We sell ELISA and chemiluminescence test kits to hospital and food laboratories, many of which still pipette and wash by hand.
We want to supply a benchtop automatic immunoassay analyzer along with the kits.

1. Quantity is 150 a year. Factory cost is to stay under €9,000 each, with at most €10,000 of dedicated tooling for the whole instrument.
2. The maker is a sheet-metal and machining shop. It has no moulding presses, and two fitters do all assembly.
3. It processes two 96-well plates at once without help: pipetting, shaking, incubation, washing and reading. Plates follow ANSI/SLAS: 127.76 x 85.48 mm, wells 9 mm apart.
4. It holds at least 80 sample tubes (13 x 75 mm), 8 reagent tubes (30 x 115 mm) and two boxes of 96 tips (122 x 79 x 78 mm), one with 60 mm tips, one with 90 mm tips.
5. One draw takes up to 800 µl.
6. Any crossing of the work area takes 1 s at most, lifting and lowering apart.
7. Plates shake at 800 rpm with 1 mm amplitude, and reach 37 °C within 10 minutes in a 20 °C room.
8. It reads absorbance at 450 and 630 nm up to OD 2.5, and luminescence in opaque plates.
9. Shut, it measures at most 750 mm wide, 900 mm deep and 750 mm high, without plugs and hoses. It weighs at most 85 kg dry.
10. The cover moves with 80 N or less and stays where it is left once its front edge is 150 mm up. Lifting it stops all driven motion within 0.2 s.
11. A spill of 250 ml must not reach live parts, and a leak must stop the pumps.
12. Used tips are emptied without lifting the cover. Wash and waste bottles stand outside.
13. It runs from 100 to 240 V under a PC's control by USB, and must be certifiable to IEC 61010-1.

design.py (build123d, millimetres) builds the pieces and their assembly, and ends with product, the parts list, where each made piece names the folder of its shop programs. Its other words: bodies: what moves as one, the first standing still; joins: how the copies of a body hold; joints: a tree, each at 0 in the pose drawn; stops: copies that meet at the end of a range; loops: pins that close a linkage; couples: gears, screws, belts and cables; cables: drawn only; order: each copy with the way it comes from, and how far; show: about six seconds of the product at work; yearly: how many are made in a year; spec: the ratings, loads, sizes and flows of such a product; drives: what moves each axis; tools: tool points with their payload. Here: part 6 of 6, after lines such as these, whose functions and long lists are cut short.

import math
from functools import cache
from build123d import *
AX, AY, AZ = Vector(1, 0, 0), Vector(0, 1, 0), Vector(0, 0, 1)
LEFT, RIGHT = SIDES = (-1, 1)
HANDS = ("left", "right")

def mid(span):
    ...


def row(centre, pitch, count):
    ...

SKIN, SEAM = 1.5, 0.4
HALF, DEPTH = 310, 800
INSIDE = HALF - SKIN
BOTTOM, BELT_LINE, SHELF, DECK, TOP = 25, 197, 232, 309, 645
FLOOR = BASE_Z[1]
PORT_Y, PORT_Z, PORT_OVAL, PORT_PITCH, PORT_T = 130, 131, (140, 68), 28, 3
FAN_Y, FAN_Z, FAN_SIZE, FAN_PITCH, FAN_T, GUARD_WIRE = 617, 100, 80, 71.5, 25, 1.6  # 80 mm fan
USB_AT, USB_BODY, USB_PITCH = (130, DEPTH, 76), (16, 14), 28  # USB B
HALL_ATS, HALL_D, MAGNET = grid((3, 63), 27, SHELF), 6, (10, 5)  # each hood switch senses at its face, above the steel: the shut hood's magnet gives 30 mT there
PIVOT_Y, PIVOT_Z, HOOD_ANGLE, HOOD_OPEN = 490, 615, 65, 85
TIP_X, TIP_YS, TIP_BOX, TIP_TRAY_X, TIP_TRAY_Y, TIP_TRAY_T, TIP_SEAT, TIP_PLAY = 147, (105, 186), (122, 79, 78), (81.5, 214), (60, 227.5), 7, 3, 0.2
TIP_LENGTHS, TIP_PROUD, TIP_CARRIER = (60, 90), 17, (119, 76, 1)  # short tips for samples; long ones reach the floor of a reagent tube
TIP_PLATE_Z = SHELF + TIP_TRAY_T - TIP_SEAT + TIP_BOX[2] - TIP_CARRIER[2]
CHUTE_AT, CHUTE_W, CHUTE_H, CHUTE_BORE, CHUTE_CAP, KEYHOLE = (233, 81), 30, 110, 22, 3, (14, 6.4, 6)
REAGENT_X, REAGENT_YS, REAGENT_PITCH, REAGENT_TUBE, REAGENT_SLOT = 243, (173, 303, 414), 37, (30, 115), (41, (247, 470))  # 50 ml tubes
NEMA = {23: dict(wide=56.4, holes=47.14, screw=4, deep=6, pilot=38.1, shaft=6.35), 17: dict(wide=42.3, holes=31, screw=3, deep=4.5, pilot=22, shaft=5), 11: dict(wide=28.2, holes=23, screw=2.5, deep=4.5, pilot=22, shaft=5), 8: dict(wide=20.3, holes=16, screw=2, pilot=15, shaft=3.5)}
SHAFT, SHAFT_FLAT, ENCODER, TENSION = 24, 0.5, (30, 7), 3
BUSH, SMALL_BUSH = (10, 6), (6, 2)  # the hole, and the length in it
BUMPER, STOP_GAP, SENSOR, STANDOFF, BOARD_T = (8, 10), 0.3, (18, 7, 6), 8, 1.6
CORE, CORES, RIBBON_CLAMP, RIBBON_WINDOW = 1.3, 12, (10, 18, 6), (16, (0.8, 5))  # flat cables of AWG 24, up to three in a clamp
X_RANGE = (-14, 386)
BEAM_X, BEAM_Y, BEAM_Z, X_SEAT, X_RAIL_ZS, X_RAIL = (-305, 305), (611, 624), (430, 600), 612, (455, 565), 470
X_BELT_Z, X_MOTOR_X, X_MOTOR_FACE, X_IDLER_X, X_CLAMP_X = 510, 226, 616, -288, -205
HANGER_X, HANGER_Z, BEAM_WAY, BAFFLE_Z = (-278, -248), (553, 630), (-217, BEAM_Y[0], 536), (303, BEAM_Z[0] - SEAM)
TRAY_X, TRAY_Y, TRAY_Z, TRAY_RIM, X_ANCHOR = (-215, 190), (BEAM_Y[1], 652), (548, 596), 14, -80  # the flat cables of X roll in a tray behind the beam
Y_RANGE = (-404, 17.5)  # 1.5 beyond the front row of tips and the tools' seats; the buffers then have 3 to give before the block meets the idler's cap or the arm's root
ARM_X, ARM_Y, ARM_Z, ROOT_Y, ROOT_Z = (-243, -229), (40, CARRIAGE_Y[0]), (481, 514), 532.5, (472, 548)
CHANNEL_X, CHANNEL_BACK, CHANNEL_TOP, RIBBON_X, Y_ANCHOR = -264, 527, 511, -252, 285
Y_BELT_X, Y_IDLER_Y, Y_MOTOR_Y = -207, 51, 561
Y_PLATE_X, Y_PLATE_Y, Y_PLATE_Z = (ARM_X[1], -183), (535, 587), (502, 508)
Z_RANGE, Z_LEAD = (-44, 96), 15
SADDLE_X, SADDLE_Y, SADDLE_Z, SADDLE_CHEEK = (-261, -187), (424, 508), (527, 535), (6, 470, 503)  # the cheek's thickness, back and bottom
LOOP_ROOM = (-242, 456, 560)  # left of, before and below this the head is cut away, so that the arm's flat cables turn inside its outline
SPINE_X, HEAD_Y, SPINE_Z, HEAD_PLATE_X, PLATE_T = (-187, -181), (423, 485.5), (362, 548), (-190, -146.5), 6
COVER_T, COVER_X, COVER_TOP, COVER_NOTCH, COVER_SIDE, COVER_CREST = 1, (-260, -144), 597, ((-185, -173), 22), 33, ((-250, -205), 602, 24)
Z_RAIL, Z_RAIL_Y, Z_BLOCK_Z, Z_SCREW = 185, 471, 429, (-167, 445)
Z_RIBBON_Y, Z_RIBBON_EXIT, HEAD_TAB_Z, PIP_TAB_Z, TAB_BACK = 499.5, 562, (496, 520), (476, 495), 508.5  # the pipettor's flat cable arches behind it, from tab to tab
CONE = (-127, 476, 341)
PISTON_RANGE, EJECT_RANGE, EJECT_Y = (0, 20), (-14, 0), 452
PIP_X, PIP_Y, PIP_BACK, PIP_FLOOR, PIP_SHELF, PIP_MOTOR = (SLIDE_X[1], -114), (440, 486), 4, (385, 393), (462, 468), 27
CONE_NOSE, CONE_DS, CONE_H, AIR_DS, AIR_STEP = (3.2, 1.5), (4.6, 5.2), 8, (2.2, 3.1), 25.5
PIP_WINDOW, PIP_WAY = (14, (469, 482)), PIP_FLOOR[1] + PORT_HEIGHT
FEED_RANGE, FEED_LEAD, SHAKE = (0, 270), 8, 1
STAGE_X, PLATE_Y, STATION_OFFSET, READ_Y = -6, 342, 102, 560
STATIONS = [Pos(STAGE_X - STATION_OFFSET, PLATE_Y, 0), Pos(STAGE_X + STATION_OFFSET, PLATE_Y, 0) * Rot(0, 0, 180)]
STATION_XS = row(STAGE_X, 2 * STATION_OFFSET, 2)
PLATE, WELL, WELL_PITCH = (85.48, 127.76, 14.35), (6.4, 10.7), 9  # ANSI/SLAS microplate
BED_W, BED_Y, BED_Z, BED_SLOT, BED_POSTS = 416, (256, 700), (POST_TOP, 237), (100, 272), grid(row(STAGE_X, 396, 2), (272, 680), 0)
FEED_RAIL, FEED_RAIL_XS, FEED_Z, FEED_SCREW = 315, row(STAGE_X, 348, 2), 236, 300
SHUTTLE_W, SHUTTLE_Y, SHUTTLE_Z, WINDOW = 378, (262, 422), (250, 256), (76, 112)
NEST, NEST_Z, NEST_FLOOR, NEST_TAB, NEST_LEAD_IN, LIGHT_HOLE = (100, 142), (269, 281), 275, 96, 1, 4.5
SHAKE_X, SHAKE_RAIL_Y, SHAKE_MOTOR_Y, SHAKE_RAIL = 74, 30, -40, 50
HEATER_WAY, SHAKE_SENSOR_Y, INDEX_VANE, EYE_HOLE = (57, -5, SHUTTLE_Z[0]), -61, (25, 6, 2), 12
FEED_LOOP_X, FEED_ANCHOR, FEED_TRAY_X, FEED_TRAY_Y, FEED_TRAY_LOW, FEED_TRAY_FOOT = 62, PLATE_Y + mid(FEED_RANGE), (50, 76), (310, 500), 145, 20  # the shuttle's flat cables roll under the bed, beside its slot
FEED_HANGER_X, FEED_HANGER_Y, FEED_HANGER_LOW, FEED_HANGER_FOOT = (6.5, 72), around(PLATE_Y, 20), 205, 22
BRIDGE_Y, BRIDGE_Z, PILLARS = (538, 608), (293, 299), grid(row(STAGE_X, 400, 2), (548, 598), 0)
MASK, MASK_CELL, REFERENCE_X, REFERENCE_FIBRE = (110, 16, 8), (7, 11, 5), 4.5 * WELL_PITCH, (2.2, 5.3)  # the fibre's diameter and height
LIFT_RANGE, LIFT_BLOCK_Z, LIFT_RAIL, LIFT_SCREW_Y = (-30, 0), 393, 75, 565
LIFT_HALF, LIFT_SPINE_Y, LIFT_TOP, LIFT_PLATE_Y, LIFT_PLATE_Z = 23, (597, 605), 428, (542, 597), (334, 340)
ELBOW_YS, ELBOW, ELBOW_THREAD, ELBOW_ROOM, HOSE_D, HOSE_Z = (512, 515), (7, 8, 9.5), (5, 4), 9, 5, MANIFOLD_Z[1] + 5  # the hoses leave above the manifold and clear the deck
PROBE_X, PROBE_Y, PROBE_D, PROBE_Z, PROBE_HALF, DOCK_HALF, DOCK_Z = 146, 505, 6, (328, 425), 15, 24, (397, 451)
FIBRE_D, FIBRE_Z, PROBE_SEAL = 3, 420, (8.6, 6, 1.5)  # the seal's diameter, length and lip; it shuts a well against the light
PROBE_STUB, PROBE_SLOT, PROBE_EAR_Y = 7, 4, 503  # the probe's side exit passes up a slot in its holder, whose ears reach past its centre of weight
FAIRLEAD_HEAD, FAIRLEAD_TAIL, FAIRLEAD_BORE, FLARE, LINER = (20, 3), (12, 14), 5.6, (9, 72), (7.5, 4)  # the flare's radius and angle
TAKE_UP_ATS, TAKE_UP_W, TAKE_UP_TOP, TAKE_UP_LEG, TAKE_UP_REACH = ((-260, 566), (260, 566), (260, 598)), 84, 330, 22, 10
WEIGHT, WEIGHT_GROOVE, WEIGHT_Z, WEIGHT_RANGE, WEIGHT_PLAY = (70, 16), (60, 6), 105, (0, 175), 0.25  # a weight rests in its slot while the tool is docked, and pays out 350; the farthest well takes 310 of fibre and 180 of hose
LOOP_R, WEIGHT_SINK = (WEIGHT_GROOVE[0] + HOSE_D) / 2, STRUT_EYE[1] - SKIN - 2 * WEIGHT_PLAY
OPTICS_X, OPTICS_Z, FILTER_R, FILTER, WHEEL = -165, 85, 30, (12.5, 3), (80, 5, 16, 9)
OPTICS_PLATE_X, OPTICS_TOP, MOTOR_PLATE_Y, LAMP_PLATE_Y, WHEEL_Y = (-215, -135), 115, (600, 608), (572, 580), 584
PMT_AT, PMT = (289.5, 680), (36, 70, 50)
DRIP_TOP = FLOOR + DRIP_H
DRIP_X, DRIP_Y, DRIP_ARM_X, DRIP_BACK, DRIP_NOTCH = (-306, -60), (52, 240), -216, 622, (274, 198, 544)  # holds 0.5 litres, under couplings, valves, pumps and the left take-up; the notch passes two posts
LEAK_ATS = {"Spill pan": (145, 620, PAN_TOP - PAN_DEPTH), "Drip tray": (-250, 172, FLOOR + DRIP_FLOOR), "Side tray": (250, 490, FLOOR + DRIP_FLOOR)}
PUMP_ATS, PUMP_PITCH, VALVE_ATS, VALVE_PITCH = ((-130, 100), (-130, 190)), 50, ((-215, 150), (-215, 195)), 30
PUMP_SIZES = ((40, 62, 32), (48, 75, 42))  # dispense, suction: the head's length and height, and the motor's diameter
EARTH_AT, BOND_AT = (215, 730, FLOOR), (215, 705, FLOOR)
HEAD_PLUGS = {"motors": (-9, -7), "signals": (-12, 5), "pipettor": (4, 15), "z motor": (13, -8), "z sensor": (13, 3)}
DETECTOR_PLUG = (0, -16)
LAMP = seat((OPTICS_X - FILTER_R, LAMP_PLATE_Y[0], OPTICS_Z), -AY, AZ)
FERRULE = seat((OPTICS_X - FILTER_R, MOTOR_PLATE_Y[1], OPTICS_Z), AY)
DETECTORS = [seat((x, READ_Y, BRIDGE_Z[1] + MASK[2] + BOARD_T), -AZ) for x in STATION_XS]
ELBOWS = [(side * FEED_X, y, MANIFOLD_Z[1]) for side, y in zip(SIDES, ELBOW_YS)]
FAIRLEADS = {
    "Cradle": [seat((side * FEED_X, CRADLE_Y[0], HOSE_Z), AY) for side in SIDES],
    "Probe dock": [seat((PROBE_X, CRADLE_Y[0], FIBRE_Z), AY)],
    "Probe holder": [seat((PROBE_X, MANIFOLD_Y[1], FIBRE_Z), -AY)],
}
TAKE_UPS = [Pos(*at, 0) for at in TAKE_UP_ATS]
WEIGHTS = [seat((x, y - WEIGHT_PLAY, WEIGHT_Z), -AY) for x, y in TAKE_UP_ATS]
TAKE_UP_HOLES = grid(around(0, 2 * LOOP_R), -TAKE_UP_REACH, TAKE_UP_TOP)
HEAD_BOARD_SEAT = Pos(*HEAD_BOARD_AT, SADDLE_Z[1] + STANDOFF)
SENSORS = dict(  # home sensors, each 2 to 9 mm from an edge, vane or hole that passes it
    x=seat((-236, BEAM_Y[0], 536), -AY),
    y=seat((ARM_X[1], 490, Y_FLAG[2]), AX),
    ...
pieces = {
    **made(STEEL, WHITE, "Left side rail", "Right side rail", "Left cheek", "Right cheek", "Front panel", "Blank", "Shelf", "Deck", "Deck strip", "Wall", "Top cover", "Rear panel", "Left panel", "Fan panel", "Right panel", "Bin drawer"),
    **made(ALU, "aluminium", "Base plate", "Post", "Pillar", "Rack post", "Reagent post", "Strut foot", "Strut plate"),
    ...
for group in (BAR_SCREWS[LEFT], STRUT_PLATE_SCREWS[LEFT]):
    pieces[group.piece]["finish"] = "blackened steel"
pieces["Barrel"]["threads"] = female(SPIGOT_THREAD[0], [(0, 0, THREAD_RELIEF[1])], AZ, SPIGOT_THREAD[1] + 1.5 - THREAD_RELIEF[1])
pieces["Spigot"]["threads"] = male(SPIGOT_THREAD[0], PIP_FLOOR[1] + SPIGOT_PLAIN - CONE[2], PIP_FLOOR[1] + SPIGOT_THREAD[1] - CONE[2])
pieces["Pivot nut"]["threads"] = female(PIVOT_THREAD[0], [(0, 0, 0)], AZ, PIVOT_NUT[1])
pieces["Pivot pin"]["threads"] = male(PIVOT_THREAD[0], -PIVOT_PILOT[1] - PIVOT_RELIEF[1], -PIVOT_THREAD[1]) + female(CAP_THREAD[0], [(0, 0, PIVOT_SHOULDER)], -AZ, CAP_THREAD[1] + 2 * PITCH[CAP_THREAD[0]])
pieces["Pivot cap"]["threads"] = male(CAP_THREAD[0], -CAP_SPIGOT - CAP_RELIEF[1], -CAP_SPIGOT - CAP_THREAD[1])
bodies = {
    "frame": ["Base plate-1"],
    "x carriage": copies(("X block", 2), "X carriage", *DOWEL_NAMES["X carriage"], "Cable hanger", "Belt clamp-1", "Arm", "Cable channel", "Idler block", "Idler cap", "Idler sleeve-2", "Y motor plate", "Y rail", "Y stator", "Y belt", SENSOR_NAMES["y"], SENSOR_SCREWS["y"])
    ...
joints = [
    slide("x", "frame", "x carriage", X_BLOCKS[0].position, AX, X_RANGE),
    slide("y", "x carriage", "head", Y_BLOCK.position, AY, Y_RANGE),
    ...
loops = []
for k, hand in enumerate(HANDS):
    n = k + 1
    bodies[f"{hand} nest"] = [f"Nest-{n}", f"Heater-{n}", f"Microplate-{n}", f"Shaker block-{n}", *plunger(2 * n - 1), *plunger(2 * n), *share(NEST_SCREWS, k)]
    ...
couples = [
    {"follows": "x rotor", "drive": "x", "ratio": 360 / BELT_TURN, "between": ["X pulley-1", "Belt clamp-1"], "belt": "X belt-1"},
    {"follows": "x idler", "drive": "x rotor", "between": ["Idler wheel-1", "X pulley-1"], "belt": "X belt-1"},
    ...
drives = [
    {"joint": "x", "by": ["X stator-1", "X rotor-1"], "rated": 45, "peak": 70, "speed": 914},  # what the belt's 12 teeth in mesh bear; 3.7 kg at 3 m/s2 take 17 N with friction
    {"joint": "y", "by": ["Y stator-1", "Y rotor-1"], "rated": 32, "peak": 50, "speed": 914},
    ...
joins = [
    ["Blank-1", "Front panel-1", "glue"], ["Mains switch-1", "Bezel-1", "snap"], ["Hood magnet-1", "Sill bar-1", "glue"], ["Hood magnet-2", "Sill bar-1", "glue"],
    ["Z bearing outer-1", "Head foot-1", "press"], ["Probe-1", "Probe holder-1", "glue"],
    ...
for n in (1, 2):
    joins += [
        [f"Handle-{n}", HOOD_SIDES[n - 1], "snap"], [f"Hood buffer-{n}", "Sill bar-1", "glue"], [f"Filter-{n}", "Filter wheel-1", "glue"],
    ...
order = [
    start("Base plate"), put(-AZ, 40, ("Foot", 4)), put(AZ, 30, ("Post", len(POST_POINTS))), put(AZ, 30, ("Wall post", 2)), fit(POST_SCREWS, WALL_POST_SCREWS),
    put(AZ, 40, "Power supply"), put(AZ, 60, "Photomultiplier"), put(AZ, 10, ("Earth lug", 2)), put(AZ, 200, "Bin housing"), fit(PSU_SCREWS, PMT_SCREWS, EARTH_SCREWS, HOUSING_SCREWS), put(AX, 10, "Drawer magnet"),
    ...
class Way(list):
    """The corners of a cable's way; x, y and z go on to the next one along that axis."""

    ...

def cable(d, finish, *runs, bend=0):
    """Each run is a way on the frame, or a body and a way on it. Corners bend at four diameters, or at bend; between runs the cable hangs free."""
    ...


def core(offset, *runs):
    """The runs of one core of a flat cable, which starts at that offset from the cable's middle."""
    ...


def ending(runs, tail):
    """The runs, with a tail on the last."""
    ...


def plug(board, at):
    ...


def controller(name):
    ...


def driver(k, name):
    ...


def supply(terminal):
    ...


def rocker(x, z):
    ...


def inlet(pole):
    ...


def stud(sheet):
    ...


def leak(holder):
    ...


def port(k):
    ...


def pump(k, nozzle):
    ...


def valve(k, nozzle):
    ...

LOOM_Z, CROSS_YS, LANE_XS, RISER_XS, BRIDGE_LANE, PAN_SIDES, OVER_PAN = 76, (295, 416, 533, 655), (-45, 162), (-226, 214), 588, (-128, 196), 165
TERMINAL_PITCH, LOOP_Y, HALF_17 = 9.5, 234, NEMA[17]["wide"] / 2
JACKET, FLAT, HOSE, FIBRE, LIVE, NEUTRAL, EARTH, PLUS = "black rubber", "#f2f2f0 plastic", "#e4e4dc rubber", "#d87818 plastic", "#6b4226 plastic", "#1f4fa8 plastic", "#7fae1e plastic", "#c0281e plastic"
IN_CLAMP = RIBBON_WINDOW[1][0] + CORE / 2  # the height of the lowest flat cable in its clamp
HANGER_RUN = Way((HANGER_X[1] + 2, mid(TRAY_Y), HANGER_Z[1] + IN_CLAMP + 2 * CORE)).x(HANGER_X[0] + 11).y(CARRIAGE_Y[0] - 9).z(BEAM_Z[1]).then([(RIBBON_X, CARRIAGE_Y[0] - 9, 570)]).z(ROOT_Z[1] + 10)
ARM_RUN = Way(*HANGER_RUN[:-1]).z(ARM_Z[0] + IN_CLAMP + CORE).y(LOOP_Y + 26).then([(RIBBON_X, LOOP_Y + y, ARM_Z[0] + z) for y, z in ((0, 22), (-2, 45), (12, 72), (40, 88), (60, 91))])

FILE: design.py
SADDLE_RUN = Way((RIBBON_X, LOOP_ROOM[1] - 12, SADDLE_Z[1] + IN_CLAMP)).y(LOOP_ROOM[1] + 18).z(SADDLE_Z[1] + 9).then([(LOOP_ROOM[0] + 4, LOOP_ROOM[1] + 18, LOOP_ROOM[2] + 6)]).y(LOOP_ROOM[1] + 10)
Z_LOOP = (
    ("head", plug(HEAD_BOARD_SEAT, HEAD_PLUGS["pipettor"]).z(Z_RIBBON_EXIT).y(Z_RIBBON_Y).x(SPINE_X[1] + 3).z(HEAD_TAB_Z[0] - 8).x(COVER_X[1] - COVER_T - IN_CLAMP).z(SPINE_Z[1])),
    ("pipettor", Way((PIP_X[1] + COVER_T + IN_CLAMP, Z_RIBBON_Y, SPINE_Z[1])).z(PIP_TAB_Z[1] - 12)),
)


def to_tray(name):
    """From the gantry's driver board up beside the left upright, and along the tray to its clamp."""
    riser = driver(0, name).x(-92).y(CROSS_YS[3] + 7).x(RISER_XS[0] - 6).z(BED_Z[1]).then([(RISER_XS[0] - 6, mid(TRAY_Y), DECK)])
    return "frame", riser.z(TRAY_Z[0] + SKIN + IN_CLAMP).x(X_ANCHOR + 20)


def to_head(name):
    x, y, z = plug(HEAD_BOARD_SEAT, HEAD_PLUGS[name])[0]
    return "head", SADDLE_RUN.then([(x, y + 6, SADDLE_RUN[-1].Z)]).y(y).z(z)


def to_shuttle(layer, offset, start, end):
    """A core of one of the shuttle's two flat cables: up beside the pan, through both clamps of the loop, and up the bed's slot."""
    x, rise = FEED_LOOP_X + offset, IN_CLAMP + layer * CORE
    fixed = start.x(PAN_SIDES[1]).y(FEED_TRAY_Y[1] + 14 - offset).z(FEED_TRAY_LOW + SKIN + rise).x(x).y(FEED_ANCHOR - 15)
    moving = Way((x, PLATE_Y - 15, FEED_HANGER_LOW - rise)).y(FEED_HANGER_Y[1] + 9 + offset / 2).z(end[0].Z).x(end[0].X).then(end)
    return fixed, ("shuttle", moving)


def taken_up(k, d, finish, body, tool, fairlead, onward):
    """A lead that runs from its tool through a fairlead and a PTFE liner, down round a weight and up again; it is tied at the inner bush."""
    side = math.copysign(1, TAKE_UP_ATS[k][0])
    inner, outer = ((TAKE_UPS[k] * Pos(*TAKE_UP_HOLES[s * side > 0])).position for s in SIDES)
    mouth, groove = fairlead.position + AY * (FAIRLEAD_TAIL[1] - LINER[1]), (WEIGHTS[k] * Pos(0, 0, WEIGHT[1] / 2)).position
    liner = Way(mouth + AY * 6).y(mouth.Y + 6 + LOOP_R).x(outer.X - side * 4 * LOOP_R).then([(outer.X, outer.Y, mouth.Z)]).z(TAKE_UP_TOP - BUSH[1])
    loop = Way(groove + (side * LOOP_R, 0, LOOP_R)).z(groove.Z - LOOP_R).x(inner.X).z(groove.Z + LOOP_R)
    return [
        cable(LINER[0], FLAT, (body, Way(mouth).y(mouth.Y + 4)), liner, bend=LOOP_R),
        cable(d, finish, (body, Way(tool).y(mouth.Y + 4)), liner, (f"take-up {k + 1}", loop), onward(Way(inner - AZ * BUSH[1]).z(TAKE_UP_TOP + LOOP_R)), bend=LOOP_R),
    ]


def on_station(k, way):
    return Way(*((STATIONS[k] * Pos(*p)).position for p in way))


# Mains, 100 to 240 V, 3.5 A: inlet with two fuses and filter, two-pole switch, power supply. The earth has a screw of its own in the base plate;
#   a second one earths the supply and the studs of the front and rear panels. The other panels are earthed through their screws, whose seats are masked.
# 24 V, 14.6 A, from the power supply, through a fuse on each board: 5 A to each driver board, 6.3 A to the controller. 5 V, 1 A: a converter on each of these three boards.
# Driver board 1, five TMC5160 modules of 2.8 A that make their own ramps and count the encoders: X, Y, Z, piston and ejector motors; filtered inputs for the home sensors and the pressure sensor.
#   Three flat cables of AWG 24 with keyed, latched plugs pass the X loop. One ends at Y's motor, encoder and sensor. Two go on through the Y loop to the head board:
#   twelve cores for the Z, piston and ejector motors, and eight for their sensors. A fourth leads from there to the pipettor. The two narrow ones are drawn with a core for each end
# Driver board 2: plate feed, wash lift, filter wheel and both shaker motors; inputs for their five home sensors.
#   Two flat cables of twelve cores, one for each nest, pass the feed's loop: shaker motor, home sensor, heater (1.25 A) and thermistor. The sensor's three cores are drawn as one
# Controller: fused MOSFET outputs for two pumps, two valves, two heaters, lamp and fan; inputs for the thermistors, float switches, three leak sensors; USB.
# Each hood switch has a line of its own, which the processors only read: one starts at the controller, the other at driver board 2, and the bus cables carry both to every board, beside RS-485.
#   When either line drops they brake all axes, within 0.1 s and 45 mm; if the two disagree, no run starts until both have opened together;
#   0.3 s later a relay on each driver board cuts the motors' 24 V, whatever the processors do. Both lines together also free the outputs for pumps and valves, while all leak sensors are dry. For teaching, a service magnet is laid on each switch.
# Not drawn: the ties that hold the looms, the thermistors' leads beside the heaters', and the Y-piece that joins both valves to the wash pump
cables = []
for pole, finish in ((LEFT, LIVE), (RIGHT, NEUTRAL)):
    cables += [
        cable(2.5, finish, inlet(pole).y(742).z(FLOOR + 20 + 2 * pole).x(172).y(47).x(rocker(pole, -1)[0].X).z(rocker(pole, -1)[0].Z).then(rocker(pole, -1))),
        cable(2.5, finish, rocker(pole, 1).y(52).z(FLOOR + 28 + 2 * pole).x(176).y(supply(3.5 + pole / 2)[0].Y).z(FLOOR + 14).then(supply(3.5 + pole / 2))),
    ]
cables += [
    cable(2.5, EARTH, inlet(0).y(EARTH_AT[1] + 4).z(FLOOR + 1)),
    cable(2.5, EARTH, supply(2).x(190).y(BOND_AT[1]).then([(BOND_AT[0] - 4, BOND_AT[1], FLOOR + 1)])),
    cable(2.5, EARTH, stud("Front panel").y(20).z(FLOOR + 6).x(168).y(650).x(BOND_AT[0]).y(BOND_AT[1] - 20).then([(BOND_AT[0], BOND_AT[1] - 4, FLOOR + 1)])),
    cable(2.5, EARTH, stud("Rear panel").y(770).z(FLOOR + 6).y(BOND_AT[1]).x(BOND_AT[0] + 20).then([(BOND_AT[0] + 4, BOND_AT[1], FLOOR + 1)])),
]
for k, start in enumerate((controller("supply"), driver(0, "supply"), driver(1, "supply"))):
    cables += [cable(2.5, finish, start.beside(AX * shift).x(LANE_XS[1] + shift).y(supply(terminal - k)[0].Y).z(FLOOR + 14).then(supply(terminal - k))) for finish, shift, terminal in ((PLUS, -2.5, -2), (JACKET, 2.5, 1))]
for k, across in enumerate(row(0, CORE, CORES)):
    to_motor = lambda way: way.z(PIP_WINDOW[1][0] + (k + 1) * CORE).y(mid(PIP_Y) + 4.5 * SIDES[k // 4]).x(CONE[0] + NEMA[8]["wide"] / 2)
    to_sensor = lambda way: way.z(PIP_FLOOR[1] + 40).x(PIP_X[1] + 12).z(PIP_WAY).y(mid(PIP_Y)).x(CONE[0] + 4.5)
    cables += [
        cable(CORE, FLAT, *core(AX * across, to_tray("head motors"), ("x carriage", ARM_RUN), to_head("motors"))),
        cable(CORE, FLAT, *ending(core(AX * across, *Z_LOOP), to_motor if k < 8 else to_sensor)),
    ]
cables.append(cable(CORE, FLAT, *core(AY * CORE, to_tray("head signals"), ("x carriage", ARM_RUN), to_head("signals"))))
Y_SENSOR, Z_SENSOR = SENSORS["y"].position, SENSORS["z"].position
for across, tail in zip(row(0, 4 * CORE, 3), (
    lambda way: way.y(Y_MOTOR_Y).x(Y_PLATE_X[1] + 12).z(Y_PLATE_Z[0] - 25).x(Y_BELT_X + HALF_17),
    lambda way: way.y(Y_MOTOR_Y).x(Y_PLATE_X[1] + 8).z(Y_PLATE_Z[0] - 43.5).x(Y_BELT_X + ENCODER[0] / 2),
    lambda way: way.y(Y_MOTOR_Y + 10).x(Y_SENSOR.X + 2.5).z(ARM_Z[1] - 0.5).y(Y_SENSOR.Y + 26).then([Y_SENSOR + (2.5, 17, 0), Y_SENSOR + (2.5, 9, 0)]),
)):
    cables.append(cable(CORE, FLAT, *ending(core(Vector(across, -2 * CORE, 0), to_tray("arm"), ("x carriage", HANGER_RUN)), tail)))

for k, hand in enumerate(HANDS):
    motor = on_station(k, Way((SHAKE_X, SHAKE_MOTOR_Y + 28, FEED_HANGER_LOW + 8)).z(SHUTTLE_Z[0] - 24).y(SHAKE_MOTOR_Y + NEMA[11]["wide"] / 2))
    through_bush = Way((*HEATER_WAY[:2], FEED_HANGER_LOW + 8)).z(SHUTTLE_Z[1] + 2)
    heater_cores, sensor_core = row(-4 * CORE, 2 * CORE, 2), 4 * CORE
    for across, shift in zip(heater_cores, (AY * 1.5, AY * -1.5)):
        foil = Way((NEST[0] / 2 - 1, HEATER_WAY[1], NEST_Z[0] - 2), (NEST[0] / 2 - 5, HEATER_WAY[1], NEST_Z[0] - 0.8))
        cables.append(cable(CORE, FLAT, *to_shuttle(k, across, controller(f"{hand} heater").beside(AX * shift.Y), on_station(k, through_bush.beside(shift - AX))), (f"{hand} nest", on_station(k, foil.beside(shift)))))
    home = Way(*through_bush.beside(AX * 2)[:1]).z(SHUTTLE_Z[1] + 5).x(SHAKE_X + 19).y(SHAKE_SENSOR_Y).x(SHAKE_X + SENSOR[0] / 2)
    cables += [
        *(cable(CORE, FLAT, *to_shuttle(k, across, driver(1, f"motor {4 + k}").beside(AX * across), motor.beside(AX * across))) for across in row(0, CORE, 4)),
        cable(CORE, FLAT, *to_shuttle(k, sensor_core, driver(1, f"sensor {4 + k}"), on_station(k, home))),
        cable(3, JACKET, controller(f"{hand} detector").x(RISER_XS[k]).y(BRIDGE_LANE).z(BRIDGE_Z[1] + 4).x(STATION_XS[k]).y(READ_Y - DETECTOR_PLUG[1]).then(plug(DETECTORS[k], DETECTOR_PLUG))),
        cable(3, JACKET, controller(f"pump {k + 1}").x(LANE_XS[0] + 20).y(PUMP_ATS[k][1]).x(PUMP_ATS[k][0] + PUMP_SIZES[k][0] + PUMP_SIZES[k][2] - 10)),
        cable(3, JACKET, controller(f"valve {k + 1}").x(LANE_XS[0] - 4).y(DRIP_Y[1] + 18).x(VALVE_ATS[k][0]).z(DRIP_TOP + 77).y(VALVE_ATS[k][1]).z(DRIP_TOP + 58)),
        cable(4, FIBRE, Way(FERRULE.position + AY * 20).y(CROSS_YS[3] + 3).z(OVER_PAN + 5 * k).x(STATION_XS[k]).y(READ_Y).z(BED_Z[1] - 20), bend=LOOP_R),
        cable(REFERENCE_FIBRE[0], FIBRE, Way(FERRULE.position + AY * 20).y(CROSS_YS[3] + 3).z(OVER_PAN + 10 + 5 * k).x(RISER_XS[k]).y(BRIDGE_LANE + 4).z(BRIDGE_Z[1] + REFERENCE_FIBRE[1]).x(STATION_XS[k] + REFERENCE_X).y(READ_Y + MASK_CELL[1] / 2), bend=20),
        cable(5, HOSE, port(k + 1).x(-262).y(VALVE_ATS[k][1]).z(valve(k, -1)[0].Z).then(valve(k, -1)) if k else port(1).x(-268).z(valve(k, -1)[0].Z).y(VALVE_ATS[k][1]).then(valve(k, -1))),
        cable(5, HOSE, valve(k, 1).x(-178).z(DRIP_TOP + 71 + 14 * k).y(pump(0, 1)[0].Y + 16).then([pump(0, 1)[0] - AX * 16]).then(pump(0, 1))),
    ]
    down = lambda way: way.then([(STAGE_X + SIDES[k] * (BED_W / 2 + 10), BEAM_Y[0] + 2, way[-1].Z)]).z(FLOOR + 115)
    to_pump = lambda way: down(way).y(FEED_TRAY_Y[0] - 15).x(-190).y(pump(1, 1)[0].Y).z(pump(1, 1)[0].Z).then(pump(1, 1)) if k else down(way).x(-184).y(pump(0, -1)[0].Y).z(pump(0, -1)[0].Z).then(pump(0, -1))
    cables += taken_up(k, HOSE_D, HOSE, "washer", (ELBOWS[k][0], ELBOWS[k][1] + ELBOW[2], HOSE_Z), FAIRLEADS["Cradle"][k], to_pump)
cables += taken_up(2, FIBRE_D, FIBRE, "frame", (PROBE_X, PROBE_Y + PROBE_STUB, FIBRE_Z), FAIRLEADS["Probe dock"][0], lambda way: way.then([(PMT_AT[0], BEAM_Y[0] + 2, way[-1].Z)]).z(OVER_PAN).y(PMT_AT[1]).z(FLOOR + PMT[2]))
cables += [
    cable(5, HOSE, pump(1, -1).x(-190).z(PORT_Z).x(-250).then([port(3)[0] + AX * 14]).then(port(3))),
    cable(4, JACKET, driver(0, "motor 1").x(LANE_XS[1] - 6).y(CROSS_YS[3]).x(X_MOTOR_X).z(X_BELT_Z - NEMA[23]["wide"] / 2)),
    cable(3, JACKET, driver(0, "sensor 1").x(LANE_XS[1] - 10).y(CROSS_YS[3] - 4).x(X_MOTOR_X).y(X_MOTOR_FACE + 59.5).z(X_BELT_Z - ENCODER[0] / 2)),
    cable(2, JACKET, driver(0, "sensor 1").x(PAN_SIDES[0] + 10).y(CROSS_YS[3] - 6).x(RISER_XS[0] - 20).y(BEAM_Y[1] + 4).z(BEAM_WAY[2]).x(BEAM_WAY[0]).y(BEAM_Y[0] - 3).x(SENSORS["x"].position.X + SENSOR[0] / 2)),
    cable(3, JACKET, ("head", plug(HEAD_BOARD_SEAT, HEAD_PLUGS["z motor"]).z(SPINE_Z[1] + 24).x(Z_SCREW[0] - HALF_17))),
    cable(2, JACKET, ("head", plug(HEAD_BOARD_SEAT, HEAD_PLUGS["z sensor"]).z(SPINE_Z[1] + PLATE_T + 37.5).x(Z_SCREW[0] - ENCODER[0] / 2))),
    cable(1.5, JACKET, ("head", plug(HEAD_BOARD_SEAT, HEAD_PLUGS["z sensor"]).z(SADDLE_Z[1] + 24).y(434).x(SPINE_X[0] - 11).z(SPINE_Z[1] - 2).x(Z_SENSOR.X + 4).z(Z_SENSOR.Z + 24).then([Z_SENSOR + (4, 0, 15), Z_SENSOR + (4, 0, 9)]))),
    cable(4, JACKET, driver(1, "motor 1").x(PAN_SIDES[0] + 20).y(BED_Y[1]).x(PAN_SIDES[0]).y(BED_Y[1] + 30).z(OVER_PAN).x(STAGE_X).z(FEED_Z - HALF_17)),
    cable(2, JACKET, driver(1, "sensor 1").x(SENSORS["feed"].position.X + 14).y(BED_Y[0] - 4.5).z(BED_Z[1] + 3).y(SENSORS["feed"].position.Y + 4).x(SENSORS["feed"].position.X + SENSOR[1] / 2)),
    cable(3, JACKET, driver(1, "motor 2").x(LANE_XS[1] - 14).y(CROSS_YS[2] + 4).x(RISER_XS[1]).y(BRIDGE_LANE - 8).z(DECK + 6).x(HALF_17)),
    cable(2, JACKET, driver(1, "sensor 2").x(LANE_XS[1] - 18).y(CROSS_YS[2] + 8).x(RISER_XS[1] - 4).y(BRIDGE_LANE + 6).z(DECK).x(LIFT_HALF + 10).z(SENSORS["lift"].position.Z + 4).x(LIFT_HALF - 1)),
    cable(3, JACKET, driver(1, "motor 3").x(OPTICS_PLATE_X[1] + 25).y(MOTOR_PLATE_Y[1] + 22).then([(OPTICS_X + HALF_17 + 12, MOTOR_PLATE_Y[1] + 22, OPTICS_Z)]).x(OPTICS_X + HALF_17)),
    cable(2, JACKET, driver(1, "sensor 3").x(OPTICS_PLATE_X[1] + 12).y(MOTOR_PLATE_Y[0] - 3).z(SENSORS["wheel"].position.Z).x(OPTICS_X + SENSOR[1] / 2)),
    cable(4, JACKET, controller("bus").then(driver(0, "bus in").back())),
    cable(4, JACKET, driver(0, "bus out").x(LANE_XS[1] - 2).y(CROSS_YS[1]).then(driver(1, "bus in").back())),
    cable(4, JACKET, controller("usb").y(CROSS_YS[3] + 20).x(USB_AT[0]).z(USB_AT[2]).y(DEPTH - 22)),
    cable(3, JACKET, controller("photomultiplier").y(PMT_AT[1] + 20).x(PMT_AT[0] - PMT[0] / 2)),
    cable(3, JACKET, controller("hood").x(LANE_XS[0] + 10).y(HALL_ATS[0][1]).x(HALL_ATS[0][0]).z(SHELF - 26)),
    cable(3, JACKET, driver(1, "hood").x(HALL_ATS[1][0]).y(HALL_ATS[1][1]).z(SHELF - 26)),
    cable(3, JACKET, controller("level").x(LANE_XS[0] + 14).y(DRIP_Y[0] + 10).x(-268).z(PORT_Z).y(port(0)[0].Y).then(port(0))),
    cable(3, JACKET, controller("lamp").y(CROSS_YS[2] - 20).x(LAMP.position.X + 20).then([LAMP.position - AY * 54, LAMP.position - AY * 38])),
    cable(3, JACKET, controller("fan").x(PAN_SIDES[0] + 15).y(BED_Y[1]).x(FAN_T / 2 - INSIDE).y(FAN_Y + FAN_SIZE / 2)),
    cable(3, JACKET, controller("leak").x(PAN_SIDES[1]).y(LEAK_ATS["Spill pan"][1]).z(OVER_PAN - 20).x(LEAK_ATS["Spill pan"][0]).then(leak("Spill pan"))),  # with a plug beside the pan
    cable(3, JACKET, controller("left leak").x(LANE_XS[0] - 8).y(DRIP_Y[1] + 2).x(LEAK_ATS["Drip tray"][0]).y(LEAK_ATS["Drip tray"][1]).then(leak("Drip tray"))),
    cable(3, JACKET, controller("right leak").x(LANE_XS[1] + 24).y(LEAK_ATS["Side tray"][1]).x(LEAK_ATS["Side tray"][0]).then(leak("Side tray"))),
]

TIP_REACH, PORTION = TIP_LENGTHS[1] - CONE_H, 4
WELL_Z = NEST_FLOOR + PLATE[2] + TIP_REACH - CONE[2] + 1
show = [
    {"move": {"hood": HOOD_OPEN - HOOD_ANGLE, "z": Z_RANGE[1]}, "seconds": 0.5},
    {"move": {"x": TIP_X - CONE[0] + WELL_PITCH / 2, "y": TIP_YS[1] - CONE[1] + WELL_PITCH / 2}, "seconds": 0.6},
    {"move": {"z": TIP_PLATE_Z + TIP_PROUD - CONE_H - CONE[2]}, "seconds": 0.3}, {"move": {"z": Z_RANGE[1]}, "seconds": 0.3},
    {"move": {"x": REAGENT_X - CONE[0], "y": REAGENT_YS[1] - CONE[1]}, "seconds": 0.4},
    {"move": {"z": SHELF + 3 + TIP_REACH - CONE[2]}, "seconds": 0.3}, {"move": {"piston": 4 * PORTION}, "seconds": 0.3}, {"move": {"z": Z_RANGE[1]}, "seconds": 0.3},
    {"move": {"x": STATION_XS[1] - CONE[0] + WELL_PITCH / 2, "y": PLATE_Y - CONE[1] + WELL_PITCH / 2}, "seconds": 0.4}, {"move": {"z": WELL_Z, "piston": 3 * PORTION}, "seconds": 0.3},
    *({"move": {"y": PLATE_Y - CONE[1] + WELL_PITCH * (0.5 - k), "piston": (3 - k) * PORTION}, "seconds": 0.15} for k in (1, 2, 3)),
    {"move": {"z": Z_RANGE[1]}, "seconds": 0.2},
    {"move": {"x": CHUTE_AT[0] - CONE[0], "y": CHUTE_AT[1] - CONE[1], "left shaker": 1440, "right shaker": 1440, "wash lift": LIFT_RANGE[0]}, "seconds": 0.6},
    {"move": {"z": SHELF + CHUTE_H + 22 - CONE[2]}, "seconds": 0.2}, {"move": {"ejector": EJECT_RANGE[0]}, "seconds": 0.2}, {"move": {"z": Z_RANGE[1], "ejector": 0, "wash lift": 0}, "seconds": 0.2},
    {"move": {"x": 0, "plate feed": FEED_RANGE[1], "filter wheel": 60}, "seconds": 0.6},
    {"move": {"y": 0, "z": 0, "plate feed": 0}, "seconds": 0.6},
]

product = {
    "name": "Benchtop immunoassay analyzer",
    "yearly": 150,
    "pieces": pieces,
    "bodies": bodies,
    "joins": joins,
    "joints": joints,
    "stops": [
        {"joint": "hood", "at": HOOD_OPEN - HOOD_ANGLE, "between": ["Strut rod-1", "Strut tube-1"]},
        *({"joint": "x", "at": end, "between": ["X carriage-1", f"X buffer-{k + 1}"]} for k, end in enumerate(X_RANGE)),
        *({"joint": "y", "at": end, "between": [f"Y buffer-{k + 1}", face]} for k, (end, face) in enumerate(zip(Y_RANGE, ("Idler block-1", "Y motor plate-1")))),
    ],
    "loops": loops,
    "couples": couples,
    "drives": drives,
    "tools": [{"on": "Spigot-1", "at": list(CONE), "payload_kg": 0.3}],
    "cables": cables,
    "order": sum(order, []),
    "show": show,
    "spec": {"grams": 76000, "volts": 230, "watts": 350, "hot": {"Heater-1": 42, "Heater-2": 42}},
}
